**Kick-off: bench drill bit sharpener**

Model makers and small workshops wear out twist drills faster than they replace them, and few can regrind a point freehand so that both lips cut. We want a small mains-powered drill bit sharpener that stands on the bench and gives a beginner a true point. Plan for 4,000 a year.

**The work**
- Straight-shank jobber drills to DIN 338, 3 to 13 mm in diameter. New ones are 61 to 151 mm long.
- Point angle 118°, within 2°.
- Lip relief between 6° and 18° over the whole range. The user can raise it for soft materials.
- The two lips half a turn apart, within 0.5°.
- Depth of cut readable to 0.05 mm, so that the second lip can match the first.

**Size and mass**
- The base takes no more than 150 mm front to back and 90 mm across, and is screwed down.
- With every control at the end of its travel, no more than 400 mm front to back and 250 mm high.
- No more than 2 kg, as many users will unscrew it and put it away between jobs.

**Loads, duty and surroundings**
- People lean on whatever sticks out. The outermost control must take 50 N, downwards or sideways.
- A session is about ten drills in a quarter of an hour.
- Dry indoor workshop, no coolant. Grinding grit must not reach the electrical parts.
- 230 V, 50 Hz, from an earthed socket. Electrical safety to EN 62841-1. Replacement abrasives must be ordinary trade items, run below their marked speed.

**Who makes it**
We are a small tool maker with machining, sheet metal work, painting and assembly. Our regular suppliers cover castings, forgings, mouldings, extrusions, turned parts, springs, heat treatment, plating and electrical components.

# The design

## What the drills and the user's hand demand

A DIN 338 drill over 5 mm is 86 to 151 mm long when new; the smaller ones go down to 61 mm. The short ones leave little shank to hold, so they need help.

The worst load is 50 N on the feed knob, which sits behind the drill's shank. With the knob wound fully back, its rim is 221 mm in front of the base.

- **Bench screws.** The rear pair is 124.5 mm behind the front edge: 50 × 221 / 124.5 = 89 N, or 44 N each. They sit in a flange behind the back wall, 42 mm wide and 3.5 mm thick: 89 × 7.5 / (42 × 3.5² / 6) = 8 MPa.
- **Feed screw.** The rim stands 103 mm behind the thread that supports it. On an M6 root of 4.77 mm, 50 × 103 / 10.7 = 480 MPa. Mild steel would bend, so it is 42CrMo4 wire with a yield of 900 MPa.

## Leaning the wheel instead of the drill

The drill lies level and the wheel's axis leans at 59° to it, which gives 2 × 59 = 118°. A sloping frame carries the motor behind it and the drill's arm in front.

| Question | Chosen | Alternative | Why it loses |
|---|---|---|---|
| Where the 59° lies | Motor leaning | Motor level | Motor, wheel and flange are 117 mm long, too long across a 90 mm base. Set front to back, they send the drill out sideways over the bench. Leaning, they take 117 cos 59° + 42 sin 59° = 96 mm of depth |
| Clearing the heel | Drill swings on a pin | Straight plunge | The 25 mm rim radius hollows the flank. With 8.5° at the lip, it rises again after 25 sin 8.5° = 3.7 mm, so a 13 mm drill's heel would rub |
| Holding 3 to 13 mm | V cradle, small chuck for 3 to 5 mm | Collets throughout | At 1 mm of closing each, ten large collets |
| Second lip | Collar with two opposed rods | Set each lip against a finger | A 0.1 mm slip at a 5 mm drill's corner is 2.3° |
| Motor | Permanent magnet, with rectifier | Series motor | A series motor races when idle. This one follows the voltage |

## A pin that aims at the drill's point

The pin dips 8° from the slope, so its axis passes about 2 mm from the point. The point stays near one place on the wheel while the shank swings through 32°. The wheel's axis lies 1.5 mm to one side of the drill's, which starts the relief at the lip.

The 6 mm pin runs in two bronze bushes with centres 38 mm apart. The leaning hand is 269 mm from the middle of the pin: 50 × 269 / 38 = about 350 N per bush. Where the pin enters the arm, 22 mm from the lower bush, that makes 350 × 22 / 21 = 370 MPa, so the pin is hardened C45. Disc springs add drag. A felt ring and a cover plate keep grit out of the grease.

The head of an adjustable screw stops the arm where the lip is ground, and so sets the relief. An anvil on the frame lies 0.2° behind it to take knocks.

## Gripping, feeding and turning over

The 90° V locates the drill by its own body, 9 to 12 mm behind the point. A sprung plate presses the flutes down with about 12 N on a 5 mm drill and 26 N on a 13 mm one. A carriage clamps the shank and slides in a 6 mm slot.

The M6 × 1 screw feeds 1 mm a turn. The dial has ticks of 0.125 mm on its cone and 0.025 mm on its rim. From the place for a 120 mm drill, the carriage goes 47.5 mm back and 36 mm forward, which covers drills of 85 to 165 mm.

A collar on the drill carries two rods on one line through its axis. Whichever rod hangs down stands in a 3.7 mm slot in the side rail. The rod is 3.5 mm thick, so the play on a 5 mm drill is 0.2 / 32.5 = 0.35°.

## The wheel and its grit

A stock 50 × 13 × 12.7 mm corundum wheel idles at 8,000 rpm: π × 0.05 × 8000 / 60 = 21 m/s against a marked 35. At 253 V it idles at 23 m/s. Both flanges press on the same ring, 20 to 28 mm across, so they don't dish the wheel. The motor shelf is also the dust wall, with foam tape round it and a grit outlet in the wheel's well.

## Pieces, materials and processes

At 4,000 a year, dies and moulds suit the shaped pieces. Flat steel ones are laser-cut without a press tool.

| Pieces | Material | Process | What it asks of the shape |
|---|---|---|---|
| Frame, arm, upright, carriage, stop bar | Aluminium A380 | Die casting; guides and holes machined | Draft, cored lumps, stock on guides |
| Pressure plate | Zinc | Die casting, nickel plated | Draft, cored thread |
| Housing | PA6-GF30 V0 | Moulding | 3 mm walls, slides for openings |
| Handwheel, star knob, thumb nut | ABS | Moulding over metal | Cored rims, grip on the metal |
| Dial, keeper | Acetal | Moulding | One parting face |
| Arbor, wheel flange, collar | 11SMnPb30 | Turning, then milling or drilling | Seats cut in one chucking |
| Pivot pin | C45 | Turning, hardening, grinding | One diameter to grind |
| Feed screw, two rods | 42CrMo4 | Threads rolled on wire | Blank at pitch diameter |
| Stud | C10C | Cut rod, threaded | One diameter |
| Side rail | S355 | Laser, forming, chrome | One thickness |
| Pivot plate, gauge | DC01 | Laser | Flat |
| Lip finger | Stainless 304 | Laser, one bend | Hole clear of the bend |
| Stop block | 11SMnPb30 | Sawn from flat bar, tapped | One bevelled end |
| Pressure and knob springs | Stainless 304 | Coiled | Closed ends |
| Blotters, felt ring, label | Card, felt, PET | Die-cut | Plain outline |
| Drag pad | Acetal | Sawn from rod | Plain cylinder |

Bought: motor, wheel, switch, fuse holder, gland, bushes, disc springs, screws, small collet chuck and dressing stone.

## Assembly, with the wiring in the open

1. Fit gland, switch and fuse holder to the housing.
2. Fit bushes, felt, foam tape, earth tag, motor and arbor to the frame. Wire it in front of the housing, then slide it in and screw it fast.
3. Add wheel, flange and screw.
4. Build up the arm with finger, carriage, clamp, side rail and feed.
5. Fit the stop. Lay washer and springs in the pocket, lower the arm, push the pin through and bond it.
6. Fit clip and cover plate, then set the stop with a 0.1 mm feeler at the anvil.

## Check against the brief

| Target | Verdict |
|---|---|
| Drills 3 to 13 mm, 61 to 151 mm long | Met for new drills: 3 to 5 mm in the chuck, the rest in the carriage. Missed for those over 5 mm that have worn below 85 mm |
| 118° within 2° | To be tested; 118° nominal |
| Relief 6 to 18°, adjustable | To be tested; estimated 8.5 to 15° |
| Lips half a turn apart within 0.5° | To be tested; the slot's play gives 0.35°, and any error between the two rods adds to it |
| Cut readable to 0.05 mm | Met, 0.025 mm |
| Base 150 × 90 mm | Met, 130 × 76 mm |
| 400 mm long, 250 mm high | Met, 364 and 217 mm at the ends of travel |
| 2 kg | Met, about 1.5 kg |
| 50 N downwards | To be tested; the arm is estimated at 106 MPa against a yield of 160 |
| 50 N sideways | Missed when the stop is screwed in for more relief: it then stands off its anvil and bears about 23 N. The whole stop, from the block on the side rail to the post on the frame, must carry at least 50 / 23 = 2.2 times as much and be tested at 50 N, as the 23 N is an estimate; which part bends or slips first has to be worked out, and thicker ones may cost room beside the arm |
| Ten drills in a quarter of an hour | To be tested; the motor has a fan and thermal fuse |
| Grit kept from electrical parts | To be tested |
| EN 62841-1 | Missed while the wheel's well stands open, as the standard also asks for guards on moving parts; the electrical side is to be tested |
| Trade abrasive below marked speed | Met, 23 m/s at most against 35 |
| 4,000 a year | Met for casting, moulding and laser cutting, as 4,000 / 50 weeks is only 80 a week; our own hours of machining, painting and assembly have still to be added up |

Weak spots, none of which I accept as it stands:

- The wheel's well is open at the top, for sight and wheel changes. Users need goggles, and this is the likeliest objection in a safety test. The housing must get a screwed-on cover with a clear polycarbonate window, open only where the drill comes in. It has to clear the swinging arm, let the dressing stone reach the full width of the rim and hold the pieces of a burst wheel in a test, and it will slow wheel changes. A flat lid on the hood won't do: a burst wheel throws its pieces square to its axis, so some would leave by the front, where the arm swings. The cover's shape there has to be worked out.
- A drill over 5 mm that has worn below 85 mm fits neither holder. Those just over 5 mm are only 86 mm long when new, so they soon get there. A question for the buyer: may such drills be thrown away at 85 mm, or is a second chuck, an ER11 for those up to 7 mm, worth its price and a cradle reshaped to clear its nut? Thicker ones would end at 85 mm either way.
- Only the feed makes up for wheel wear. Below 46 mm small drills lose heel clearance, so the wheel must be changed there, and the label has to say so.
- The chisel edge is estimated at 114 to 128° with a new wheel and 103 to 107° with a worn one, against the usual 120 to 133°. Its slant comes from the drill lying 0.5 mm beside the pin's axis. Before release I must work out a better offset, and how far the wheel may wear with it, and try both on ground drills.

I have yet to put the wheel cover and the stronger stop into the model below, and I won't release it without both. I need the buyer's answer on short drills before then too, as a reshaped cradle changes the arm's casting die; the model has neither that cradle nor the second chuck yet.

design.py (build123d, millimetres) builds the pieces and their assembly, and ends with product, the parts list, where each made piece names the folder of its shop programs. Its other words: bodies: what moves as one, the first standing still; joins: how the copies of a body hold; joints: a tree, each at 0 in the pose drawn; stops: copies that meet at the end of a range; couples: gears, screws, belts and cables; followers: pushed along until they touch; springs: their two ends; cables: drawn only; order: each copy with the way it comes from, and how far; show: about six seconds of the product at work; beside: lies by the product; yearly: how many are made in a year; spec: the ratings, loads, sizes and flows of such a product. Part 1 of 2:

FILE: design.py
"""Benchtop twist drill sharpener: 230 V, 85 W, 8000 rpm, for 118 degree drills of 3 to 13 mm.

The carriage grips drills of 85 to 165 mm length; those of 3 to 5 mm, which are shorter, are held in the collet chuck.
At the start of the swing the wheel grinds the lip, with a relief of 8.5 degrees at 13 mm and 11 to 15 below 8 mm; the swing then backs off the heel.
Screwed to the bench, it must bear 50 N at the handwheel. Downwards that is to be tested; sideways it is missed, as the stop bears only about 23 N when screwed in for more relief.
"""
from math import atan2, cos, degrees, radians, sin, sqrt, tan

from build123d import *


UP, DOWN = (Align.CENTER, Align.CENTER, Align.MIN), (Align.CENTER, Align.CENTER, Align.MAX)
CUT, ALONG, FLIP = Mode.SUBTRACT, Rot(0, 90, 0), Rot(180, 0, 0)
PITCH = {2: 0.4, 3: 0.5, 4: 0.7, 5: 0.8, 6: 1}
CLEAR = {3: 3.4, 4: 4.5, 5: 5.5, 6: 6.6}  # holes for screws
STOCK = 0.4  # on the machined faces of castings
EASE = 0.8  # inside corners of castings and mouldings

# Housing, in bench coordinates
LENGTH, HOOD_LENGTH, WIDTH, HEIGHT, HOOD_Z = 117, 138, 76, 152, 105
WALL, SOLE, FLOOR, DRAFT, KNEE = 3, 0.5, 4, 0.5, 15
LEAN = tan(radians(DRAFT))
BENCH_HOLES = [(5.5, -25.5), (5.5, 25.5)]
HEEL, HEEL_HALF, HEEL_HOLES = 13, 21, [(LENGTH + 7.5, -15), (LENGTH + 7.5, 15)]  # a flange for two more bench screws, with hexagon heads
HEEL_TOP = Plane(Pos(LENGTH, 0, FLOOR) * Rot(0, 1, 0))
FOOT, FEET = (8, 2), [(x, y) for x in (6, LENGTH - 6) for y in (-32.7, 32.7)]  # the bench screws draw them flush with the sole
FLOOR_SCREWS = [(17.5, -24), (17.5, 24)]
BACK = Plane((LENGTH, 0, 0), x_dir=(0, 1, 0), z_dir=(1, 0, -LEAN))
BACK_SCREWS, GLAND_Z, SWITCH_Z = [(-32.2, 87), (32.2, 87)], 15, 58
VENT, VENTS, VENT_PITCH, VENT_ROWS = (16, 2.5), 9, 6, (37, 79)
GRIT_OUTLET = [(112.5, 97.5), (112.5, 108), (96.5, 108)]  # in the far wall, at the lowest corner of the wheel's well
SWITCH_DEPTH, SWITCH_PITCH = 17.1, 7
FUSE_AT, FUSE_FLAT, FUSE_TABS = (-26.5, GLAND_Z), 5.6, [(0, 0, -38), (0, 5.9, -26)]

# Frame: u runs up the slope and w out of it
HALF_POINT, SLOPE_FOOT = 59, 23
SLOPE = Plane(Pos(0, 0, SLOPE_FOOT) * Rot(0, -HALF_POINT, 0))
FRAME, OUTWARD = SLOPE.location, Axis(SLOPE.origin, SLOPE.z_dir)
PLATE, APRON, SHOULDER_U, TOP_U, SHELF_U, INNER = 2.5, 11, 114, 123.5, 119, 36
BOSS_U, CHEEK_U, BOSS_HALF, BOSS_TOP, EJECTOR_MARKS = (69.5, 98.5), 108, 16.5, 11.5, [(69.5, 32), (81, -32)]
RIB_Y, SHELF_W, SHELF_TAPER, BOSS_CORES = (29, 35.5), -70, 2, [(72, 82), (89, 96)]
SEAL_T, SEAL_WIDTH, SEAL_X, SEAL_Y, SEAL_Z = 2, 4, 113.4, 34.2, 86  # foam tape, squeezed by a third
EARTH, TAG_LENGTH, TAG_T, TOOTHED_T, CAPACITOR_AT = (50, 28, -9), 11, 0.8, 0.4, (33, -16, -PLATE)
PLATE_T, PLATE_U, PLATE_HALF = 2, (75.5, 99.5), 15
PLATE_SCREWS = [(85.5, -10.5), (85.5, 10.5)]
GAUGE_U, GAUGE_SEAT, GAUGE, GAUGE_SLOT = 31.5, 1, (10.5, 45, 2), (9, 2.4)
LABEL_U, LABEL = 52.8, (19.5, 48, 0.2)

# Pivot: p runs up the pin, and q out from it. The pin dips toward the wheel, so that the drill swings about its own point
PIN_D, PIN_GROUND, PIN_U, PIN_W, PIN_DIP = 6, 5.98, 75.5, 5.7, 8
BED = Plane(FRAME * Pos(PIN_U, 0, PIN_W) * Rot(0, PIN_DIP, 0))
ACROSS, PIVOT = Plane(BED.origin, BED.y_dir, BED.x_dir), BED.location * ALONG
PIN_HEAD, PIN_LENGTH = (8, 5), 44
BUSH_SEAT, BUSH, BUSH_PS, BUSH_PROUD = 8, (8.03, PIN_D, 6), (0, 38), 0.3  # one on each side of the arm's hub
HUB_P, HUB_R, HUB_ROOM, LUG_P, POCKET_U = (25, 37.2), 5.8, 6.6, (39.5, 49.3), 80
THRUST_WASHER, PIN_CLIP, FELT, FELT_P = (12, 6.1, 1), (11, 5, 0.7), (12, PIN_D, 3), 20
DISC_SPRING = (12.5, 6.2, 0.35, 0.5)  # a pair is squeezed by 0.6 and gives 150 N, for the drag of the swing
DISC_P = BUSH[2] + THRUST_WASHER[2]
PIN_CLIP_P = DISC_P + 2 * DISC_SPRING[3]
HUB_SCREW = BED.location * Pos(sum(HUB_P) / 2, 0) * Rot(-82, 0, 0) * Pos(0, 0, PIN_GROUND / 2 + 5)

# Stop: the head of its screw catches the block at the start of the swing, and so sets the relief
SWING, HARD_STOP = [0, 32], -0.2  # a knock goes on to the anvil of the frame, while the stop is still springing
ANVIL_U, ANVIL_Y = (118, TOP_U), (18, 32)
POST_U, POST_Y, STOP_P, STOP_Q = (93, 100.5), (-36.5, -27), 20, 19.5
STOP = BED.location * Pos(STOP_P, 0) * Rot(SWING[1] / 2, 0, 0) * Pos(0, 0, STOP_Q)
STOP_BAR, STOP_SHANK, STOP_SLOT, STOP_SEAT, STOP_BAR_Y, POST_SCREW_Y, STOP_HEAD = (25, 9, 3.3), 6.5, (11, CLEAR[3]), 2.5, -13.5, -28.5, 10
BLOCK, BLOCK_Y, BLOCK_Z = (4, 8), (-3.2, 4.3), -24.5
BLOCK_TOP, BLOCK_BEVEL = 3, 15  # its upper corner meets the flat of the head, and so pulls along the screw

# Arm: x runs along the drill, z = 0 is the top of the rail
OFFSET = -0.5  # the drill lies beside the pivot, which slants the chisel edge
ARM = Pos(27, OFFSET, 144)
ARM_BED = ARM.inverse() * BED.location
DECK, WEB, FEED_Z, HALF, VEE = 13, 3, -7, 7, 5
BAR_X, CRADLE_X, BRIDGE_X, LEG_X = (-144.5, -131), (1.5, 43), (6, 33), 11
BRIDGE_WALL = 5  # the rear wall of the bridge carries the rail into the leg
RAIL_Y, SLOT_Y, SLOT_WIDTH, SLOT_X = (15.5, 31), 23.5, 6, (-129, 5)
WINDOW_X, WINDOW_WIDTH, SETTING_Y, SETTING_END, FAR_Y, FENCE = (-137.5, -52), 19.7, 41.5, 0, 54.5, 2  # the window holds the collar upright for setting
LEDGE_GAP, LEDGE_Z, WINDOW_CORNER = 15, FEED_Z - STOCK, 3  # the collar stands on two ledges, and carries the shank
LEG_Q, DRAG_X, DRAG_Y, DRAG_PAD = 2.5, -137.8, -11, (4, 3)
ALL_X, LEG_Y, SKIRT_Y, LUG_X = (BAR_X[0] - 5, CRADLE_X[1] + 5), 9, -5.5, (-2, 1.5)
GUIDE_T, GUIDE_Z, GUIDE_SLOT, GUIDE_SLOT_X = 2, -34, 3.7, (-109, -11)
GUIDE_TILT = 30  # the slot holds an upright rod within 0.35 degrees, and is bevelled to let it tilt out to the near side
GUIDE_REAR, GUIDE_FRONT, GUIDE_LEG = BAR_X[1] + GUIDE_T / 2, CRADLE_X[0] - GUIDE_T / 2, -5
GUIDE_FOLD = [(GUIDE_REAR, 0), (GUIDE_REAR, GUIDE_Z), (GUIDE_LEG, GUIDE_Z), (GUIDE_LEG, -17.5), (GUIDE_FRONT, -13), (GUIDE_FRONT, -5)]
GUIDE_TAB, GUIDE_SCREW_Y, GUIDE_SCREW_Z = 15, 11, -8.5  # rear tab
EAR_X, EAR_Y, EAR_Z = CRADLE_X[0] - GUIDE_T, 3, GUIDE_FOLD[-1][1]  # two ears of the cradle lie on the side rail's end, which can't then turn on its screw
FINGER_T, FINGER_WIDTH, FINGER_RAMP, FINGER_SCREW = 1.5, 6, 8, (50, -8)
LIP_LEAD = (0.9, 0.3)  # at the finger's root and tip: it sets the lip about half a web ahead of the drill's axis
FINGER_X, FINGER_Y = SETTING_END + FINGER_T / 2, SETTING_Y + FINGER_T / 2
FINGER_FOLD = [(FINGER_X, 54), (FINGER_X, FINGER_Y + LIP_LEAD[0]), (SETTING_END + 3.5 + FINGER_RAMP, FINGER_Y + LIP_LEAD[1])]

# Drive
WHEEL_D, WHEEL_WIDTH, WHEEL_BORE, WHEEL_U, BLOTTER, BLOTTER_BORE = 50, 13, 12.7, 139.5, 0.3, 12.8
SPINDLE_Y, SPINDLE_W = -2, -31  # the wheel's axis lies beside the drill, which gives the relief
MOTOR_D, MOTOR_LENGTH, MOTOR_PCD, MOTOR_TAB, SHAFT_D, SHAFT_LENGTH = 42, 75, 32, 7, 6, 19
MOTOR_TABS = [Rot(0, 0, angle) * Pos(MOTOR_PCD / 2, 0, -MOTOR_LENGTH) for angle in (90, 180, 270)]
FLANGE_D, ARBOR_HUB, ARBOR_BORE, SET_SCREW_Z, OUTER_FLANGE = 28, 13.5, 13, -9, 8.5
HUB_D, FLANGE, SPIGOT_D, RECESS_D, RECESS = 26, 5, WHEEL_BORE - 0.06, 20, 0.5
SPIGOT = 10  # the hood leaves 16 to draw the wheel off

# The drill in the cradle, and what holds it
DRILL_D, DRILL_LENGTH = 9.5, 119.8  # a jobber drill, reground
DRILL_Z = DRILL_D / sqrt(2) - VEE
DRILL_TOP = DRILL_Z + DRILL_D / 2
TIP_W = SPINDLE_W + sqrt((WHEEL_D / 2) ** 2 - (OFFSET - SPINDLE_Y) ** 2)
TIP_X = ((ARM.position.Z + DRILL_Z - SLOPE_FOOT) * cos(radians(HALF_POINT)) - TIP_W) / sin(radians(HALF_POINT)) - ARM.position.X
CARRIAGE_X, CARRIAGE_Z, CARRIAGE_WALL, JAW_Z, SHANK_X = (-10, 9), (-18, 19.5), 3, 14.5, 5
BODY_Y, TONGUE, TONGUE_Z, KEEPER, KEEPER_SCREWS = 14.5, SLOT_WIDTH - 0.1, -DECK - 0.3, 4, (-5.5, 4.5)
FEED_THREAD, FEED_TRAVEL, KNURL_D, HANDWHEEL_SEAT, DIAL, JOURNAL_D, JOURNAL = 110.5, 47.5, 4.6, 10.5, 5.4, 4, 6
FEED_SPRING, FEED_SPRING_Z = (8, 4.2, 0.2, 0.3), CARRIAGE_WALL + 0.35  # a pair holds the carriage against the dial with 35 N
CLIP_Z, CLIP_D, CLIP_T = FEED_SPRING_Z + 2 * FEED_SPRING[3], 3.2, 0.6  # groove to DIN 6799
STUD_X, STUD_LENGTH, STUD_THREADS, STUD_PIN = 25.5, 51, (5.5, 30), 49
UPRIGHT_Y, HEAD_Z, UPRIGHT_FOOT, UPRIGHT_SCREWS = (7, 10, 29), (33, 43), 5.5, [(1.5, 13.5), (1.5, 25)]
WING_X, WING_Z, GUSSET_X, BROW_X, BROW_Z = -19, (18, 29), -3, (4.5, 9), 37.5
PRESSER_X, PRESSER_HALF, PRESSER_EDGE, PRESSER_T, PRESSER_BOSS = (-25.5, 19), 6.7, 3.2, 5.5, 11
NUT, HANDWHEEL = (28.5, 8, 16), (21.5, 8, 14)  # diameter, height, flutes
NUT_Z, LIFT, HANDWHEEL_HUB, DIAL_D, TICKS, FINE_TICKS = 48, 9.5, 4.5, 21.5, 8, 40
SHANK_SCREW, KNOB_HUB, KNOB_WASHER, STAR, STAR_D, STAR_LOBES, INSERT = 30, 5, 0.8, 6, 18.5, 6, (6, 7)
COLLAR_X, COLLAR_D, COLLAR_FLATS, COLLAR_BORE, COLLAR_LENGTH, ROD_SLOT = -35, 28, 19.5, 13.5, 15, (0.6, 1.4)
ROD_D, CLAMP_ROD, INDEX_ROD = 3.5, (42.5, 26, 4), (36.5, 7, 0.4)  # length, thread, point
PRESS_SPRING = dict(wire=1, outer=10.5, active_coils=7, free_length=35, fitted_length=21.2)  # 9 N on a 3 mm drill, 26 N on a 13
KNOB_SPRING = dict(wire=0.5, outer=8.4, active_coils=3, free_length=18.5, fitted_length=10.4)


def on_slope(u, y, w):
    return SLOPE.from_local_coords((u, y, w))


def side(u, w):
    """A place on the slope, in side view."""
    return on_slope(u, 0, w).X, on_slope(u, 0, w).Z


def swung(angle):
    return PIVOT * Rot(0, 0, angle) * PIVOT.inverse()


def hole(at, along, d, depth, **more):
    return dict(at=tuple(at), along=tuple(along), d=d, depth=depth, **more)


def tapped(at, along, size, length, through=False):
    reach = length + 2.5 * PITCH[size] * through
    return hole(at, along, round(size - PITCH[size], 2), reach + 2 * PITCH[size], tap=size, tap_depth=reach, thread=length)


SEAM = [(KNEE, FLOOR), side(25.7, -PLATE), side(SHOULDER_U, -PLATE), side(SHOULDER_U + 4.3, 0)]  # the step is upright
MOTOR_SCREWS = [(TOP_U - 1.1, SPINDLE_Y + way * MOTOR_PCD / 2, SPINDLE_W) for way in (-1, 1)]
FRAME_HOLES = [
    hole(on_slope(TOP_U, SPINDLE_Y, SPINDLE_W), -SLOPE.x_dir, 16, 11),
    *[hole(on_slope(*p), -SLOPE.x_dir, CLEAR[4], 6, countersink=9) for p in MOTOR_SCREWS],
    *[tapped((x, y, FLOOR), (0, 0, 1), 4, 10) for x, y in FLOOR_SCREWS],
    *[tapped(BACK.from_local_coords((y, z, -WALL)), -BACK.z_dir, 3, 8) for y, z in BACK_SCREWS],
    *[tapped(on_slope(u, y, BOSS_TOP), -SLOPE.z_dir, 3, 7) for u, y in PLATE_SCREWS],
    tapped(on_slope(GAUGE_U, 0, GAUGE_SEAT), -SLOPE.z_dir, 2, 5),
    tapped(on_slope(*EARTH), SLOPE.z_dir, 3, 5.6),
    tapped((STOP * Pos(0, POST_SCREW_Y)).position, -Plane(STOP).z_dir, 3, 6.5),
    hole(BED.origin + BED.x_dir * BUSH_PROUD, BED.x_dir, BUSH_SEAT - 0.2, PIN_LENGTH + 0.5, ream=BUSH_SEAT),  # blind toward the wheel
]
ARM_HOLES = [
    tapped((DRAG_X, DRAG_Y, FEED_Z), (0, 1, 0), 5, 7) | {"depth": -DRAG_Y},
    tapped((BAR_X[0] - 0.8, 0, FEED_Z), (1, 0, 0), 6, 14.3, True),
    tapped((BAR_X[1], GUIDE_SCREW_Y, FEED_Z), (-1, 0, 0), 3, 4, True),
    tapped((CRADLE_X[0], 0, GUIDE_SCREW_Z), (1, 0, 0), 3, 7.5),
    tapped((SETTING_END, *FINGER_SCREW), (-1, 0, 0), 3, 7, True),
    *[hole((STUD_X + x, y, 0), (0, 0, -1), CLEAR[3], WEB + 1) for x, y in UPRIGHT_SCREWS],
    hole(BED.origin + BED.x_dir * HUB_P[0] - ARM.position, BED.x_dir, PIN_D - 0.2, HUB_P[1] - HUB_P[0] + 1, ream=PIN_D),
    tapped(HUB_SCREW.position - ARM.position, -Plane(HUB_SCREW).z_dir, 4, 5, True),
]
CARRIAGE_HOLES = [
    hole((CARRIAGE_X[0], 0, FEED_Z), (1, 0, 0), 3.8, 5, ream=JOURNAL_D),
    tapped((SHANK_X, 0, CARRIAGE_Z[1]), (0, 0, -1), 3, CARRIAGE_Z[1] - JAW_Z, True),
    *[tapped((x, SLOT_Y, TONGUE_Z), (0, 0, 1), 3, 7) for x in KEEPER_SCREWS],
]
UPRIGHT_HOLES = [hole((0, 0, HEAD_Z[1]), (0, 0, -1), 5.1, 13), *[tapped((x, y, 0), (0, 0, 1), 3, UPRIGHT_FOOT, True) for x, y in UPRIGHT_SCREWS]]
PRESSER_HOLES = [tapped((0, 0, PRESSER_BOSS), (0, 0, -1), 5, 6.8)]
COLLAR_HOLES = [tapped((0, 0, way * COLLAR_D / 2), (0, 0, -way), 4, 7.2, True) for way in (-1, 1)]
GUIDE_HOLES = [hole((x + GUIDE_T / 2, 0, z), (-1, 0, 0), CLEAR[3], 3) for x, z in ((GUIDE_FRONT, GUIDE_SCREW_Z), (GUIDE_LEG, BLOCK_Z))]
BLOCK_HOLES = [tapped((0, 0, 0), (1, 0, 0), 3, BLOCK[0], True)]
STOP_BAR_HOLES = [tapped((0, 0, 0), (0, -1, 0), 4, STOP_SHANK + 2, True)]
ARBOR_HOLES = [
    tapped((FLANGE_D / 2, 0, SET_SCREW_Z), (-1, 0, 0), 4, 11, True),
    hole((-HUB_D / 2, 0, SET_SCREW_Z), (1, 0, 0), 3, 6),  # balances the set screw's hole, and takes any 3 mm pin, from the front, to change the wheel
]
STUD_HOLES = [hole((-2.5, 0, STUD_PIN), (1, 0, 0), 1.5, 6)]
FLANGE_HOLES = [hole((0, 0, OUTER_FLANGE), (0, 0, -1), CLEAR[5], OUTER_FLANGE + 1, countersink=11.2)]


# Features that several pieces use
def prism(plane, points, zs, angle=0, r=0, mode=Mode.ADD, eased=False):
    """A polygon at the first of zs, extruded to the second; it narrows by the draft angle, and its narrow end may be eased."""
    with BuildPart() as part:
        with BuildSketch() as sketch:
            Polygon(*points, align=None)
            if r:
                fillet(sketch.vertices(), r)
        extrude(amount=zs[1] - zs[0], dir=(0, 0, 1))
        if angle:
            draft(part.faces().filter_by(Axis.Z, reverse=True), Plane.XY, angle if zs[1] > zs[0] else -angle)
        if eased:
            fillet(part.faces().filter_by(Axis.Z).sort_by(SortBy.AREA)[0].edges(), EASE)
    add(plane.offset(zs[0]) * part.part, mode=mode)


def pad(plane, xs, ys, zs, *sizes, **more):
    prism(plane, [(xs[0], ys[0]), (xs[1], ys[0]), (xs[1], ys[1]), (xs[0], ys[1])], zs, *sizes, **more)


def coring(plane, xs, ys, zs, angle):
    pad(plane, xs, ys, zs, angle, 1.5, CUT, eased=True)


def vee(plane, y, root, zs, depth=8):
    prism(plane, [(y, root), (y + depth, root + depth), (y - depth, root + depth)], zs, mode=CUT)


def turned(*points, at=Location(), mode=Mode.ADD):
    """A half section of (radius, z), revolved."""
    plane = Plane(at * Plane.XZ.location)
    with BuildSketch(plane) as sketch:
        Polygon(*points, align=None)
    revolve(sketch.sketch, Axis(plane.origin, plane.y_dir), mode=mode)


def folded(plane, line, thickness, width, radius):
    """A strip along its centre line, bent at an inside radius."""
    start, *corners = map(Vector, line)
    with BuildSketch(plane) as sketch:
        with BuildLine():
            for corner, end in zip(corners, corners[1:]):
                into, out = (corner - start).normalized(), (end - corner).normalized()
                setback = (radius + thickness / 2) * tan(radians(into.get_angle(out)) / 2)
                start = TangentArc(Line(start, corner - into * setback) @ 1, corner + out * setback, tangent=into) @ 1
            Line(start, corners[-1])
        trace(line_width=thickness)
    extrude(sketch.sketch, width / 2, both=True)


def drill(holes):
    for h in holes:
        r, depth, at = h["d"] / 2, h["depth"], Plane(h["at"], z_dir=h["along"]).location
        turned((0, -0.5), (r, -0.5), (r, depth), (0, depth + 0.6 * r), at=at, mode=CUT)
        if size := h.get("tap") or h.get("ream"):
            turned((0, -0.5), (size / 2, -0.5), (size / 2, h.get("tap_depth", depth)), (0, h.get("tap_depth", depth)), at=at, mode=CUT)
        if size := h.get("countersink"):
            turned((0, -0.5), (size / 2 + 0.5, -0.5), (0, size / 2), at=at, mode=CUT)


# Housing and frame
def housing_body(inset=0):
    """The outside of the housing or, with an inset, the room in it."""
    base, step, top, rise = FLOOR if inset else SOLE, HOOD_Z + inset, HEIGHT + inset, 0.35  # the underside of the hood has draft
    back = [(x - inset + LEAN * z, z) for x, z in ((LENGTH, base), (LENGTH, step), (HOOD_LENGTH - 1, step + rise), (HOOD_LENGTH - 1, top))]
    with BuildPart() as part:
        with BuildSketch(Plane.XZ) as outline:
            Polygon((-inset, base), *back, (LEAN * top - inset, top), align=None)
            throat, chin = outline.vertices().sort_by(Axis.Y)[2:4]
            fillet(throat, 2.5 + inset)
            fillet(chin, 2.5)
        extrude(amount=WIDTH / 2 - inset, both=True)
        draft(part.faces().filter_by(Axis.Y), Plane.XY, -DRAFT)
        flanks = part.faces().sort_by(SortBy.AREA)[-2:]
        fillet([e for e in flanks.edges() if base + 1 < e.center().Z < top - 1], 1.5 if inset else 2)
        fillet(part.edges().group_by(Axis.Z)[0 if inset else -1], EASE if inset else 1.5)
    return part.part


def grit_outlet():
    with BuildPart() as part:
        prism(Plane.XZ, GRIT_OUTLET, (WALL - WIDTH / 2, -WIDTH), -1, 1.5)
    return part.part

def make_housing():
    with BuildPart() as part:
        pad(Plane.XY, (LENGTH - 10, LENGTH + HEEL), (-HEEL_HALF, HEEL_HALF), (SOLE, FLOOR + 1), -1, 5)
        split(bisect_by=HEEL_TOP, keep=Keep.BOTTOM)
        add(housing_body())
        add(housing_body(WALL), mode=CUT)
        prism(Plane.XZ, [(-5, FLOOR), *SEAM, side(160, 0), (-5, 170)], (-WIDTH, WIDTH), mode=CUT)
        add(grit_outlet(), mode=CUT)
        with Locations(*BENCH_HOLES, *HEEL_HOLES):
            Hole(CLEAR[4] / 2, FLOOR)
        with Locations(*FEET):
            Hole(FOOT[0] / 2 + 0.2, FOOT[1])
        with Locations(*[Pos(*p, SOLE) * FLIP for p in FLOOR_SCREWS]):
            CounterSinkHole(CLEAR[4] / 2, CLEAR[4], FLOOR, 90)
        with BuildSketch(BACK):  # openings
            with Locations((0, SWITCH_Z)):
                Rectangle(19.4, 13.1)  # panel cut-out of a 21 x 15 rocker switch
            with Locations((0, GLAND_Z)):
                Circle(6.2)  # M12 gland
            with Locations(FUSE_AT):
                Circle(6.35)  # 1/2 inch D hole of a 5 x 20 fuse holder
                with Locations((FUSE_FLAT + 1.05, 0)):
                    Rectangle(2, 10, mode=CUT)
            with Locations(*BACK_SCREWS):
                Circle(CLEAR[3] / 2)
            with Locations(*[(0, z) for z in VENT_ROWS]), GridLocations(VENT_PITCH, 0, VENTS, 1):
                SlotOverall(*VENT, rotation=90)
        extrude(amount=-WALL - 0.1, taper=1, mode=CUT)
    return part.part


def make_dust_seal(above=0):
    """Runs round the shelf, and shuts the wheel's well off from the motor's room."""
    band = [(TOP_U + du + w * tan(radians(SHELF_TAPER)), w) for du, w in ((above, -PLATE), (above, SHELF_W), (-SEAL_WIDTH, SHELF_W), (-SEAL_WIDTH, -PLATE))]
    with BuildPart() as part:
        for t, mode in ((SEAL_T, Mode.ADD), (0, CUT)):
            pad(Plane.XY, (-t, SEAL_X + t), (-SEAL_Y - t, SEAL_Y + t), (SEAL_Z, HEIGHT), -1, EASE + t, mode)
        prism(Plane.XZ, [side(u, w) for u, w in band], (-WIDTH, WIDTH), mode=Mode.INTERSECT)
    return part.part


def up_slope(u):
    """A wall across the slope that faces up it, with draft."""
    return Plane(FRAME * Pos(u, 0) * Rot(0, 87, 0))


def keel():
    """Ties the pivot boss to the shelf, and floors the pocket and the trough."""
    with BuildPart() as part:
        pad(SLOPE, (BOSS_U[0], SHELF_U + 1), (-9.5, LEG_Y + 3.5), (-1, -12), 3)
        split(bisect_by=BED.offset(-HUB_ROOM - PLATE))
    return part.part


def grease_pocket():
    """Holds the springs, clip and felt ring of the pivot, under the plate."""
    with BuildPart() as part:
        pad(BED, (0, FELT_P), (-HUB_ROOM, HUB_ROOM), (-HUB_ROOM - 0.2, 15))
        draft(part.faces().filter_by(Axis.Y), BED.offset(-HUB_ROOM), -3)
        split(bisect_by=up_slope(POCKET_U))
        fillet(part.edges(), EASE)
    return part.part


def trough():
    """Room for the leg of the arm, which lies on its near wall at the end of the swing."""
    with BuildPart() as part:
        pad(BED, (0, LUG_P[0]), (-20, LEG_Y + 0.5), (-HUB_ROOM, 15), -2, 1.5)
        pad(BED, (0, LUG_P[1]), (-20, -HUB_R), (-3, 15), -2)
        split(bisect_by=Plane(swung(SWING[1]) * ARM * Pos(0, -HALF, FEED_Z) * Rot(-89, 0, 0)))
        split(bisect_by=up_slope(BOSS_U[1]))
        fillet(part.faces().sort_by(OUTWARD)[0].edges(), EASE)
    return part.part


def stop_post():
    with BuildPart() as part:
        pad(SLOPE, POST_U, POST_Y, (-1, 20), 1.5, 3.5)
        split(bisect_by=Plane(STOP), keep=Keep.BOTTOM)
    return part.part


def anvil():
    """Lies just behind the stop screw, which is set with a 0.1 feeler on it, under the roof of the leg's window."""
    with BuildPart() as part:
        pad(SLOPE, ANVIL_U, ANVIL_Y, (0, 10), 3, 1.5)
        split(bisect_by=Plane(swung(HARD_STOP) * BED.location * Pos(0, OFFSET + SKIRT_Y, HUB_ROOM) * Rot(2, 0, 0)), keep=Keep.BOTTOM)
    return part.part


def frame_casting():
    edge = [(u, WIDTH / 2 + LEAN * side(u, 0)[1]) for u in (-20, SHOULDER_U - 0.2)]
    back = [(LENGTH - WALL + LEAN * z, z) for z in (80, 95.6)]
    with BuildPart() as part:
        prism(SLOPE, [*edge, *[(u, -y) for u, y in edge[::-1]]], (0, -30), 1)
        split(bisect_by=Plane.YZ)
        fillet(part.edges().filter_by(Axis.Y).sort_by_distance(SLOPE.origin)[0], 4)
        fillet(part.edges().filter_by(GeomType.ELLIPSE), 2)
        prism(Plane.XZ, [(KNEE, -40), *SEAM[:2], side(TOP_U, -PLATE), (LENGTH, HEIGHT), (LENGTH, -40)], (-WIDTH, WIDTH), mode=CUT)
        pad(SLOPE, (SHOULDER_U - 2, TOP_U), (-INNER, INNER), (0, -PLATE))
        for way in (-1, 1):  # ribs for the housing's screws
            pad(SLOPE, (90, TOP_U + 2), [way * y for y in RIB_Y], (-PLATE, SHELF_W), 0.5)
        for _, y in FLOOR_SCREWS:
            pad(SLOPE, (-12, 7), (y - 4.5, y + 4.5), (-PLATE, -29.5), 2)
        pad(SLOPE, (SHELF_U, TOP_U), (-RIB_Y[0] - 1, RIB_Y[0] + 1), (0, SHELF_W))  # motor shelf and dust wall
        with Locations(PIVOT * Pos(0, 0, HUB_P[1])):  # lug for the upper bush
            Cylinder(HUB_R, LUG_P[1] - HUB_P[1], align=UP)
        prism(Plane.XZ, [(-5, FLOOR), (40, FLOOR), side(92, -PLATE), *back, side(TOP_U, 0), (-5, HEIGHT)], (-WIDTH, WIDTH), mode=Mode.INTERSECT)
        pad(Plane.YZ, (-34, 34), (-5, 60), (APRON, -6), -2, mode=CUT)
        # pivot boss, with a cheek that ends the swing, and a notch for the head of the pin
        prism(SLOPE, [(BOSS_U[0], -BOSS_HALF), (CHEEK_U, -BOSS_HALF), (CHEEK_U, 0), (BOSS_U[1] + 1, 0), (BOSS_U[1] + 1, BOSS_HALF), (BOSS_U[0], BOSS_HALF)], (0, BOSS_TOP), 2, 1)
        fillet(part.edges(Select.LAST).group_by(OUTWARD)[0], EASE)
        prism(ACROSS, [(-4.2, -4.5), (4.2, -4.5), (5.5, 15), (-5.5, 15)], (-10, BUSH_PROUD), r=4, mode=CUT)
        add(stop_post())
        fillet(part.edges(Select.LAST).group_by(OUTWARD)[0], EASE)
        add([anvil(), keel()])
        add([grease_pocket(), trough(), make_dust_seal(1)], mode=CUT)
        for way in (-1, 1):  # coring
            for us in BOSS_CORES:
                coring(SLOPE, us, (way * 9.3, way * (BOSS_HALF - 2)), (-8, 7), 3)
        with Locations(FRAME * Pos(EARTH)):  # its face is kept free of paint
            Cone(3.5, 3.9, -EARTH[2] - 1, align=UP)
        fillet(part.edges(Select.LAST).group_by(OUTWARD)[-1], EASE)
        # nest of the gauge, and ejector marks
        pad(SLOPE, (GAUGE_U - 7.3, GAUGE_U + 7.3), (-26, 26), (0, 2), 5, 1)
        fillet(part.edges(Select.LAST).group_by(OUTWARD)[0], EASE)
        pad(SLOPE, (GAUGE_U - 5.7, GAUGE_U + 5.7), (-23, 23), (2, GAUGE_SEAT), 5, 3.5, CUT)
        pad(SLOPE, (GAUGE_U - 9, GAUGE_U + 9), (-17, 17), (2, GAUGE_SEAT), 5, mode=CUT)
        with Locations(SLOPE), Locations(*EJECTOR_MARKS):
            Hole(3, 0.3)
    return part.part


def make_frame():
    with BuildPart() as part:
        add(frame_casting())
        drill(FRAME_HOLES)
    return part.part


def make_pivot_plate():
    """Shuts the grease pocket of the pivot."""
    with BuildPart() as part:
        pad(Plane.XY, PLATE_U, (-PLATE_HALF, PLATE_HALF), (0, PLATE_T), r=0.5)
        with Locations(*PLATE_SCREWS):
            Hole(CLEAR[3] / 2)
    return part.part


def stop_bar_casting():
    length, width, thickness = STOP_BAR
    with BuildPart() as part:
        with BuildSketch() as outline:
            Rectangle(width, length, align=(Align.CENTER, Align.MAX))
            fillet(outline.vertices().group_by(Axis.Y)[0], width / 2 - 0.2)
        extrude(amount=thickness, taper=2)
        pad(Plane.XY, (-width / 2, width / 2), (-STOP_SHANK, 0), (0, -thickness), 2)
        for z, d in ((0, STOP_SLOT[1]), (STOP_SEAT, width - 2.6)):  # the slot, and the seat of the screw's head
            with BuildSketch(Plane.XY.offset(z)), Locations((0, (width + STOP_SLOT[0]) / 2 - length)):
                SlotCenterToCenter(STOP_SLOT[0], d, rotation=90)
            extrude(amount=thickness + 1, taper=-3, mode=CUT)
    return part.part


def make_stop_bar():
    with BuildPart() as part:
        add(stop_bar_casting())
        drill(STOP_BAR_HOLES)
    return part.part


def make_gauge():
    """Its width is how far a small drill stands out of the collet chuck."""
    with BuildPart() as part:
        with BuildSketch():
            RectangleRounded(*GAUGE[:2], 3.5)
            SlotOverall(*GAUGE_SLOT, rotation=90, mode=CUT)
        extrude(amount=GAUGE[2])
    return part.part


def make_label():
    with BuildPart() as part:
        with BuildSketch():
            RectangleRounded(*LABEL[:2], 0.5)
        extrude(amount=LABEL[2])
    return part.part


# Spindle
def make_arbor():
    with BuildPart() as part:
        Cylinder(HUB_D / 2, ARBOR_HUB, align=DOWN)
        Cylinder(FLANGE_D / 2, FLANGE, align=DOWN)
        Hole(RECESS_D / 2, RECESS)  # as in the outer flange: both press on the same ring of the wheel
        with Locations((0, 0, -RECESS)):
            Cylinder(SPIGOT_D / 2, SPIGOT + RECESS, align=UP)  # for a wheel with a 1/2 inch bore
        drill([hole((0, 0, -ARBOR_HUB), (0, 0, 1), SHAFT_D - 0.2, ARBOR_BORE + 1, ream=SHAFT_D, tap_depth=ARBOR_BORE), *ARBOR_HOLES])
        Hole(2.5)
    return part.part


def make_wheel_flange():
    with BuildPart() as part:
        Cylinder(FLANGE_D / 2, OUTER_FLANGE, align=UP)
        fillet(part.edges().sort_by(Axis.Z)[-1], 1)
        Hole(RECESS_D / 2, RECESS)
        drill(FLANGE_HOLES)
    return part.part


def make_blotter():
    return make_ring(FLANGE_D, BLOTTER_BORE, BLOTTER)


# Arm
def grit_well():
    with BuildPart() as part:
        pad(Plane.XY, (13, 30.5), (-3.2, 3.2), (0, -23), 2, 1.5)
        split(bisect_by=Plane(ARM_BED).offset(HUB_ROOM + 2.2))
    return part.part


def leg_window():
    """Room in the leg for the lug of the frame, cored from the far side."""
    with BuildPart() as part:
        pad(Plane(ARM_BED * Pos(0, OFFSET) * Rot(90, 0, 0)), (HUB_P[1], LUG_P[1]), (-9, HUB_ROOM), (-SKIRT_Y, -RAIL_Y[1] - 1), -2, 1)
    return part.part


def arm_casting():
    outline = [(BAR_X[0], -HALF), (BAR_X[1], -HALF), (BAR_X[1], RAIL_Y[0]), (BRIDGE_X[0], RAIL_Y[0]), (BRIDGE_X[0], HALF),
               (EAR_X, HALF), (EAR_X, -HALF), (CRADLE_X[1], -HALF), (CRADLE_X[1], HALF), (BRIDGE_X[1], HALF),
               (BRIDGE_X[1], RAIL_Y[1]), (SETTING_END, RAIL_Y[1]), (SETTING_END, FAR_Y), (BAR_X[0], FAR_Y)]
    across = Plane(ARM.inverse() * ACROSS.location)
    with BuildPart() as part:
        prism(Plane.XY, [(LEG_X, -HALF), (40, -HALF), (40, HALF), (BRIDGE_X[1], HALF), (BRIDGE_X[1], LEG_Y), (LEG_X, LEG_Y)], (FEED_Z, -35), 1)
        pad(across, (-20, 20), (LEG_Q, 40), (HUB_P[0], 70), mode=Mode.INTERSECT)
        prism(across, [(0.2 - HUB_R, -HUB_R), (7.7, -HUB_R), (8.2, 10), (-HUB_R - 0.3, 10)], (HUB_P[0], HUB_P[1] + 1), r=5.5)  # hub
        for z, half in ((FENCE, WINDOW_WIDTH / 2 - 1.5 * STOCK), (-DECK, LEDGE_GAP / 2)):
            prism(Plane.XY, outline, (FEED_Z, z), 1)
            pad(Plane.XY, (WINDOW_X[0] + 1.5 * STOCK, WINDOW_X[1] - 1.5 * STOCK), (SETTING_Y - half, SETTING_Y + half), (FEED_Z, z), -2, 2.5, CUT)
            pad(Plane.XY, (SLOT_X[0] + 1.2, SLOT_X[1] - 1.2), (SLOT_Y - 2.4, SLOT_Y + 2.4), (FEED_Z, z), -2, 2, CUT)
        pad(Plane.XY, ALL_X, (-10, SETTING_Y), (STOCK, 5), mode=CUT)
        pad(Plane.XY, (0, LEG_X), (-10, HALF + 1), (-DECK, GUIDE_SCREW_Z), 1, mode=CUT)
        for z, half in ((-DECK, HALF + 1), (5, EAR_Y)):  # the seat of the side rail, and the gap between the ears
            pad(Plane.XY, (EAR_X - 1, CRADLE_X[0]), (-half, half), (EAR_Z, z), -DRAFT, mode=CUT)
        with Locations(Plane.YZ.offset(CRADLE_X[0] + 0.05) * Pos(0, GUIDE_SCREW_Z)):
            Cylinder(3, LEG_X, align=UP)
        with Locations(Plane.YZ.offset(BAR_X[0]) * Pos(0, FEED_Z)):
            Cylinder(5, 1.6)
        with Locations(Plane.XZ.offset(-DRAG_Y) * Pos(DRAG_X, FEED_Z)):
            Cylinder(5, 6, align=DOWN)
        pad(Plane.XY, LUG_X, (RAIL_Y[0] + 0.3, RAIL_Y[0] + 3.8), (-DECK, -DECK - 4.5), 2)  # lug under the rail
        # coring under the cross bar, the bridge, the nose and the setting groove, and a grit well in the root of the V
        coring(Plane.XY, (DRAG_X - 3, DRAG_X + 3), (-4, RAIL_Y[1] - 3), (-DECK, -WEB), 3)
        coring(Plane.XY, (DRAG_X, SLOT_X[0] - 2), (RAIL_Y[0] + 3, RAIL_Y[1] - 3), (-DECK, -WEB), 3)
        coring(Plane.XY, (BRIDGE_X[0] + BRIDGE_WALL, BRIDGE_X[1] - 2), (9.5, RAIL_Y[1] - 2), (-DECK, -WEB), 3)
        coring(Plane.XY, (BRIDGE_X[1] + 2, CRADLE_X[1] - 2.4), (-4.4, 4.4), (-DECK - 1, -8.5), 2)
        for ys, z in (((-12, 10.5), -VEE - WEB), ((-12, -6), -WEB), ((6, 10.5), -WEB)):
            coring(Plane.XY, (WINDOW_X[1] + WEB, SETTING_END - 7), [SETTING_Y + y for y in ys], (-DECK, z), 3)
        add([grit_well(), leg_window()], mode=CUT)
        with Locations(ARM_BED * Pos(sum(HUB_P) / 2, -1, 0.8) * Rot(-90, 0, 0)):  # cores the hole of the hub screw
            Cone(0.9, 1.25, LEG_Y + 1, align=UP, mode=CUT)
        vee(Plane.YZ, 0, 1.5 * STOCK - VEE, (EAR_X - 1, ALL_X[1]))
        vee(Plane.YZ, SETTING_Y, 1.5 * STOCK - VEE, ALL_X)
    return part.part


def make_arm():
    with BuildPart() as part:
        add(arm_casting())
        pad(Plane.XY, ALL_X, (-10, SETTING_Y), (0, 5), mode=CUT)
        vee(Plane.YZ, 0, -VEE, (EAR_X - 1, ALL_X[1]))
        vee(Plane.YZ, SETTING_Y, -VEE, ALL_X)
        with BuildSketch(), Locations((sum(SLOT_X) / 2, SLOT_Y)):
            SlotOverall(SLOT_X[1] - SLOT_X[0], SLOT_WIDTH)
        extrude(amount=-DECK, mode=CUT)
        pad(Plane.XY, WINDOW_X, (SETTING_Y - WINDOW_WIDTH / 2, SETTING_Y + WINDOW_WIDTH / 2), (LEDGE_Z, 5), r=WINDOW_CORNER, mode=CUT)
        drill(ARM_HOLES)
    return part.part


def make_pivot_pin():
    with BuildPart() as part:
        Cylinder(PIN_GROUND / 2, PIN_LENGTH, align=UP)
        Cylinder(PIN_HEAD[0] / 2, PIN_HEAD[1], align=DOWN)
        rims = part.edges().filter_by(GeomType.CIRCLE).sort_by(Axis.Z)
        chamfer([rims[0], rims[-1]], 0.5)
        with Locations((0, 0, PIN_CLIP_P)):
            add(make_ring(*PIN_CLIP[:2], PIN_CLIP[2] + 0.05), mode=CUT)  # groove to DIN 6799
    return part.part


def make_felt_ring():
    return make_ring(*FELT)


def make_side_rail(tilts=(0, GUIDE_TILT)):
    with BuildPart() as part:
        folded(Plane.XZ, GUIDE_FOLD, GUIDE_T, 2 * HALF, GUIDE_T)
        pad(Plane.YZ.offset(BAR_X[1]), (0, GUIDE_TAB), (FEED_Z - 4.5, FEED_Z + 4.5), (0, GUIDE_T))
        with BuildSketch(Plane.YZ.offset(BAR_X[1])):
            with Locations((0, FEED_Z)):
                Circle(CLEAR[6] / 2)
            with Locations((GUIDE_SCREW_Y, FEED_Z)):
                Circle(CLEAR[3] / 2)
        extrude(amount=GUIDE_T, mode=CUT)
        for tilt in tilts:
            with BuildSketch(Pos(sum(GUIDE_SLOT_X) / 2, 0, GUIDE_Z) * Rot(tilt, 0, 0)):
                SlotOverall(GUIDE_SLOT_X[1] - GUIDE_SLOT_X[0], GUIDE_SLOT)
            extrude(amount=2 * GUIDE_T, both=True, mode=CUT)
        drill(GUIDE_HOLES)
    return part.part


def make_stop_block():
    (thickness, width), (near, far) = BLOCK, BLOCK_Y
    with BuildPart() as part:
        prism(Plane.XY, [(0, near), (thickness, near), (thickness, far), (0, far - thickness * tan(radians(BLOCK_BEVEL)))], (BLOCK_TOP - width, BLOCK_TOP))
        drill(BLOCK_HOLES)
    return part.part


def make_lip_finger():
    """The corner of the lower lip lies against the side of its ramp: at the foot, or at the top if the drill is in the collet chuck."""
    root, tip = (Vector(*p, FINGER_WIDTH / 2) for p in FINGER_FOLD[1:])
    with BuildPart() as part:
        folded(Plane.XY, FINGER_FOLD, FINGER_T, FINGER_WIDTH, FINGER_T)
        ramp = [(-0.5 - FINGER_RAMP, 0), (0, 0), (0, FINGER_RAMP), (-0.5, FINGER_RAMP)]
        prism(Plane(Plane(tip, tip - root).location * Rot(90, 0, 0)), ramp, (-FINGER_T / 2, FINGER_T / 2))
        with Locations(Plane.YZ.offset(SETTING_END) * Pos(FINGER_SCREW[0], 0)):
            Hole(CLEAR[3] / 2)
    return part.part


def make_drag_pad():
    with BuildPart() as part:
        Cylinder(DRAG_PAD[0] / 2, DRAG_PAD[1], align=UP)
    return part.part

# Top clamp
def stud_core():
    with BuildPart() as part:
        turned((0, HEAD_Z[0]), (1.9, HEAD_Z[0]), (2.4, HEAD_Z[1]), (2.4, 80), (0, 80))
    return part.part


def upright_casting():
    (low, top), (face, back, heel) = HEAD_Z, UPRIGHT_Y
    head = [(BROW_X[0], low), (BROW_X[0], BROW_Z), (BROW_X[1], BROW_Z), (BROW_X[1], top), (-HALF, top)]
    foot = [(-HALF, -1), (HALF, -1), (HALF, UPRIGHT_FOOT), (GUSSET_X, UPRIGHT_FOOT)]
    with BuildPart() as part:
        prism(Plane.XZ, [*foot, (GUSSET_X, top), (-HALF, top)], (-back, -heel), 1.5)
        prism(Plane.YZ, [(back + 1, top), (heel, UPRIGHT_FOOT), (heel, top)], (-10, 10), mode=CUT)
        prism(Plane.XZ, [(WING_X, 0), (HALF, 0), (HALF, UPRIGHT_FOOT), *head, (-HALF, WING_Z[1]), (WING_X, WING_Z[0])], (-back, -face), 1.5)
        prism(Plane.XZ, [*head, (-HALF, low)], (-back, 5), 1.5)
        split(bisect_by=Plane.XY)
        add(stud_core(), mode=CUT)
        coring(Plane.XZ, (-2.5, 2.5), (low + 2.5, top - 2.5), (-back, -5), 4)
    return part.part


def make_upright():
    with BuildPart() as part:
        add(upright_casting())
        drill(UPRIGHT_HOLES)
    return part.part


def pressure_plate_casting():
    half = [(1, 0), (PRESSER_HALF, PRESSER_EDGE), (PRESSER_HALF - 0.1, PRESSER_T)]
    rear, front = ([(x + lean, 0), (x, PRESSER_EDGE), (x + lean, PRESSER_T)] for x, lean in zip(PRESSER_X, (0.1, -0.1)))
    with BuildPart() as part:
        prism(Plane.YZ, [*half, *[(-y, z) for y, z in half[::-1]]], PRESSER_X)
        prism(Plane.XZ, [*rear, *front[::-1]], (-HALF, HALF), mode=Mode.INTERSECT)
        with Locations((0, 0, PRESSER_T)):
            Cone(3.9, 3.8, PRESSER_BOSS - PRESSER_T, align=UP)
        fillet(part.edges().filter_by(GeomType.CIRCLE).sort_by(Axis.Z)[0], 0.5)
        with Locations((0, 0, PRESSER_BOSS)):
            Cone(1.6, 1.9, 7.5, align=DOWN, mode=CUT)
    return part.part


def make_pressure_plate():
    with BuildPart() as part:
        add(pressure_plate_casting())
        drill(PRESSER_HOLES)
    return part.part


def make_stud():
    with BuildPart() as part:
        Cylinder(2.5, STUD_LENGTH, align=UP)
        chamfer(part.edges().filter_by(GeomType.CIRCLE), 0.5)
        drill(STUD_HOLES)
    return part.part


def fluted_rim(d, height, flutes):
    """A knob's rim and web, dished on top and cored from below."""
    r = d / 2
    with BuildPart() as part:
        Cone(r, r - 0.2, height, align=UP)
        fillet(part.edges().sort_by(Axis.Z)[-1], 2)
        with PolarLocations(r + 2, flutes, 180 / flutes):
            Cone(2.3, 2.5, height, align=UP, mode=CUT)
        Cone(r - 3, r - 3.2, height - 4.5, align=UP, mode=CUT)
        fillet(part.edges(Select.LAST).sort_by(Axis.Z)[-1], EASE)
        with Locations((0, 0, height)):
            Cone(r * 2 / 3 - 0.3, r * 2 / 3, 2, align=DOWN, mode=CUT)
        fillet(part.edges(Select.LAST).sort_by(Axis.Z)[0], EASE)
    return part.part


def make_thumb_nut():
    with BuildPart() as part:
        add(fluted_rim(*NUT))
        turned((0, 0), (5.4, 0), (5.5, 4), (5.3, INSERT[1]), (0, INSERT[1]))
        fillet(part.edges(Select.NEW).filter_by(GeomType.CIRCLE), EASE)
        Hole(INSERT[0] / 2)
    return part.part


def make_handwheel():
    with BuildPart() as part:
        with Locations((0, 0, HANDWHEEL_HUB)):
            add(fluted_rim(*HANDWHEEL))
        Cone(5.3, 5.5, HANDWHEEL_SEAT - 1, align=UP)
        fillet(part.edges(Select.NEW).filter_by(GeomType.CIRCLE), EASE)
        Hole(KNURL_D / 2)
    return part.part


# Carriage and feed
def carriage_pocket():
    """Cores the carriage from below and holds the feed screw's springs and clip."""
    x, y = CARRIAGE_X[0] + CARRIAGE_WALL, -4.9
    with BuildPart() as part:
        pad(Plane.XY, (x, 6), (y, 11.5), (CARRIAGE_Z[0], -8), 1.5, 1.5, eased=True)
        prism(Plane.XY, [(x, y), (-2, y), (-2, 7.3), (6, 7.3), (6, 11.5), (x, 11.5)], (CARRIAGE_Z[0], 0), 1.5, 1.5, eased=True)
        pad(Plane.XY, (x, -2), (y, 2.3), (CARRIAGE_Z[0], 14), 1.5, 1.5)
    return part.part


def carriage_slit():
    """Lets grit out at the foot of the backstop."""
    with BuildPart() as part:
        pad(Plane.XZ, (-0.2, 1.3), (-VEE - 1, 1.5), (HALF + 1, 2.5), 2)
    return part.part


def carriage_casting():
    (low, top), near, far = CARRIAGE_Z, SLOT_Y - TONGUE / 2 - STOCK, SLOT_Y + TONGUE / 2 + STOCK
    section = [(-HALF, low), (BODY_Y, low), (BODY_Y, -STOCK), (near, -STOCK), (near, TONGUE_Z - STOCK), (far, TONGUE_Z - STOCK), (far, -STOCK),
               (RAIL_Y[1], -STOCK), (RAIL_Y[1], 5.5), (4.5, 5.5), (4.5, top), (-HALF, top)]
    mouth = [(0, -VEE), (HALF, HALF - VEE), (HALF, JAW_Z), (-HALF - 2, JAW_Z), (-HALF - 2, 0.5), (-VEE - 0.5, 0.5)]
    with BuildPart() as part:
        for x in CARRIAGE_X:
            prism(Plane.YZ, section, (0, x), 1)
        prism(Plane.YZ, mouth, (0, CARRIAGE_X[1]), -0.5, mode=CUT)
        prism(Plane.YZ, [(0.4 - HALF, FEED_Z), (-HALF - 0.6, FEED_Z + 1), (-HALF - 0.6, FEED_Z - 1)], (-0.5, CARRIAGE_X[0]), -1, mode=CUT)  # index line of the dial
        add([carriage_pocket(), carriage_slit()], mode=CUT)
    return part.part


def make_carriage():
    with BuildPart() as part:
        add(carriage_casting())
        near, far = SLOT_Y - TONGUE / 2, SLOT_Y + TONGUE / 2
        prism(Plane.YZ, [(BODY_Y + 0.3, -20), (BODY_Y + 0.3, 0), (near, 0), (near, TONGUE_Z), (far, TONGUE_Z), (far, 0), (35, 0), (35, -20)], (-12, 12), mode=CUT)
        drill(CARRIAGE_HOLES)
    return part.part


def make_keeper():
    with BuildPart() as part:
        pad(Plane.XY, (-19, CARRIAGE_X[1]), (-7.5, 7.5), (0, -KEEPER), 2, 4)
        with Locations(*[Pos(x, 0, -KEEPER) * Rot(180, 0, 0) for x in KEEPER_SCREWS]):
            CounterSinkHole(CLEAR[3] / 2, CLEAR[3], KEEPER, 90)
    return part.part


def make_feed_screw():
    """z = 0 is the face of the dial that pushes the carriage."""
    with BuildPart() as part:
        with Locations((0, 0, -DIAL)):
            Cylinder(3, FEED_THREAD, align=DOWN)
        Cylinder(KNURL_D / 2, DIAL + FEED_THREAD + HANDWHEEL_SEAT, align=DOWN)  # knurled under dial and handwheel
        Cylinder(JOURNAL_D / 2 - 0.03, JOURNAL, align=UP)
        with Locations((0, 0, CLIP_Z)):
            Cylinder(3, CLIP_T + 0.05, align=UP, mode=CUT)
            Cylinder(CLIP_D / 2, CLIP_T + 0.05, align=UP)
    return part.part


def make_dial():
    with BuildPart() as part:
        turned((0, 0), (DIAL_D / 2, 0), (DIAL_D / 2 - 0.03, 1.2), (3.8, DIAL), (0, DIAL))
        Hole(KNURL_D / 2 - 0.04)
        with PolarLocations(8.4, TICKS, 180 / TICKS), Locations(Pos(0, 0, 2.6) * Rot(0, 31.3, 0)):
            Box(5.6, 0.7, 0.6, mode=CUT)  # a tick is 0.125 of feed
        with PolarLocations(DIAL_D / 2, FINE_TICKS, 180 / TICKS):
            Box(0.5, 0.4, DIAL, mode=CUT)  # and one on the rim 0.025
    return part.part


def make_star_knob():
    with BuildPart() as part:
        turned((0, -KNOB_HUB), (4.8, -KNOB_HUB), (5, 0), (STAR_D / 2, 0), (STAR_D / 2 - 0.1, STAR), (0, STAR))
        fillet(part.edges().sort_by(Axis.Z)[-1], 1.5)
        fillet(part.edges().filter_by(GeomType.CIRCLE).sort_by_distance((0, 0, 0))[0], EASE)
        with PolarLocations(9.5, STAR_LOBES, 180 / STAR_LOBES):
            Cone(2.9, 3.2, STAR + 1, align=UP, mode=CUT)
        add(make_bolt(3, SHANK_SCREW), mode=CUT)
    return part.part


# Index collar
def make_collar():
    with BuildPart() as part:
        with BuildSketch(Plane.YZ):
            Circle(COLLAR_D / 2)
            Rectangle(COLLAR_FLATS, COLLAR_D + 1, mode=Mode.INTERSECT)
            Circle(COLLAR_BORE / 2, mode=CUT)
        extrude(amount=COLLAR_LENGTH / 2, both=True)
        drill(COLLAR_HOLES)
    return part.part


def rod_section(length, thread, point, r=2):
    return [(0, 0), (r, 0), (r, thread), (ROD_D / 2, thread), (ROD_D / 2, length - point), (ROD_D / 2 - 0.4, length), (0, length)]


def make_clamp_rod():
    with BuildPart() as part:
        turned(*rod_section(*CLAMP_ROD))
        with Locations((0, 0, CLAMP_ROD[0])):
            Box(ROD_D + 1, *ROD_SLOT, align=DOWN, mode=CUT)  # for a screwdriver
    return part.part


def make_index_rod():
    with BuildPart() as part:
        turned(*rod_section(*INDEX_ROD))
    return part.part


# Springs and bought parts
def make_ring(outer, bore, height):
    with BuildPart() as part:
        Cylinder(outer / 2, height, align=UP)
        if bore:
            Hole(bore / 2)
    return part.part


def make_disc_spring(outer, bore, thickness, height):
    with BuildPart() as part:
        turned((bore / 2, 0), (outer / 2, height - thickness), (outer / 2, height), (bore / 2, thickness))
    return part.part


def make_spring(wire, outer, fitted_length, **_):
    return make_ring(outer, outer - 2 * wire, fitted_length)


def make_pan_screw(d, length):
    head, height = {2: (4, 1.6), 3: (5.6, 2.4), 4: (STOP_HEAD, 3)}[d]
    with BuildPart() as part:
        Cylinder(head / 2, height, align=UP)
        fillet(part.edges().sort_by(Axis.Z)[-1], height / 2)
        Cylinder(d / 2, length, align=DOWN)
        with Locations(Pos(0, 0, height), Pos(0, 0, height) * Rot(0, 0, 90)):
            Box(d, d / 4, height, mode=CUT)
    return part.part


def socket(across, depth):
    with BuildSketch() as sketch:
        RegularPolygon(across / 2, 6, major_radius=False)
    extrude(sketch.sketch, -depth, mode=CUT)


def make_sunk_screw(d, length):
    with BuildPart() as part:
        turned((0, 0), (1.12 * d, 0), (d / 2, -0.62 * d), (d / 2, -length), (0, -length))
        socket(d / 2 + 0.5, 0.44 * d)
    return part.part


def make_set_screw(length):
    with BuildPart() as part:
        Cylinder(2, length, align=DOWN)
        chamfer(part.edges().sort_by(Axis.Z)[0], 0.5)
        socket(2, 1.5)
    return part.part


def make_nut(d, across, height):
    with BuildPart() as part:
        with BuildSketch():
            RegularPolygon(across / 2, 6, major_radius=False)
        extrude(amount=height)
        turned((d / 2, 0), (0.47 * across, 0), (across / 2 + height, height / 2), (0.47 * across, height), (d / 2, height), mode=Mode.INTERSECT)
    return part.part


def make_bolt(d, length):
    with BuildPart() as part:
        add(make_nut(0, *{3: (5.5, 2), 5: (8, 3.5)}[d]))
        Cylinder(d / 2, length, align=DOWN)
    return part.part


def make_drag_bolt():
    with BuildPart() as part:
        add(make_bolt(5, 6))
        pad(Plane.XY, (-5, 5), (-0.6, 0.6), (2, 4), mode=CUT)
    return part.part


def make_insert():
    with BuildPart() as part:
        Cylinder(INSERT[0] / 2, INSERT[1], align=DOWN)
        Hole(2.5)
    return part.part


def make_clip(outer, groove, thickness):
    mouth = [(0, 0.38 * groove), (-outer, 0.9 * groove)]
    with BuildPart() as part:
        add(make_ring(outer, groove, thickness))
        prism(Plane.XY, [*mouth, *[(x, -y) for x, y in mouth[::-1]]], (0, thickness), mode=CUT)
    return part.part


def make_foot():
    with BuildPart() as part:
        Cylinder(FOOT[0] / 2, FOOT[1], align=DOWN)
        chamfer(part.edges().sort_by(Axis.Z)[0], 0.6)
    return part.part
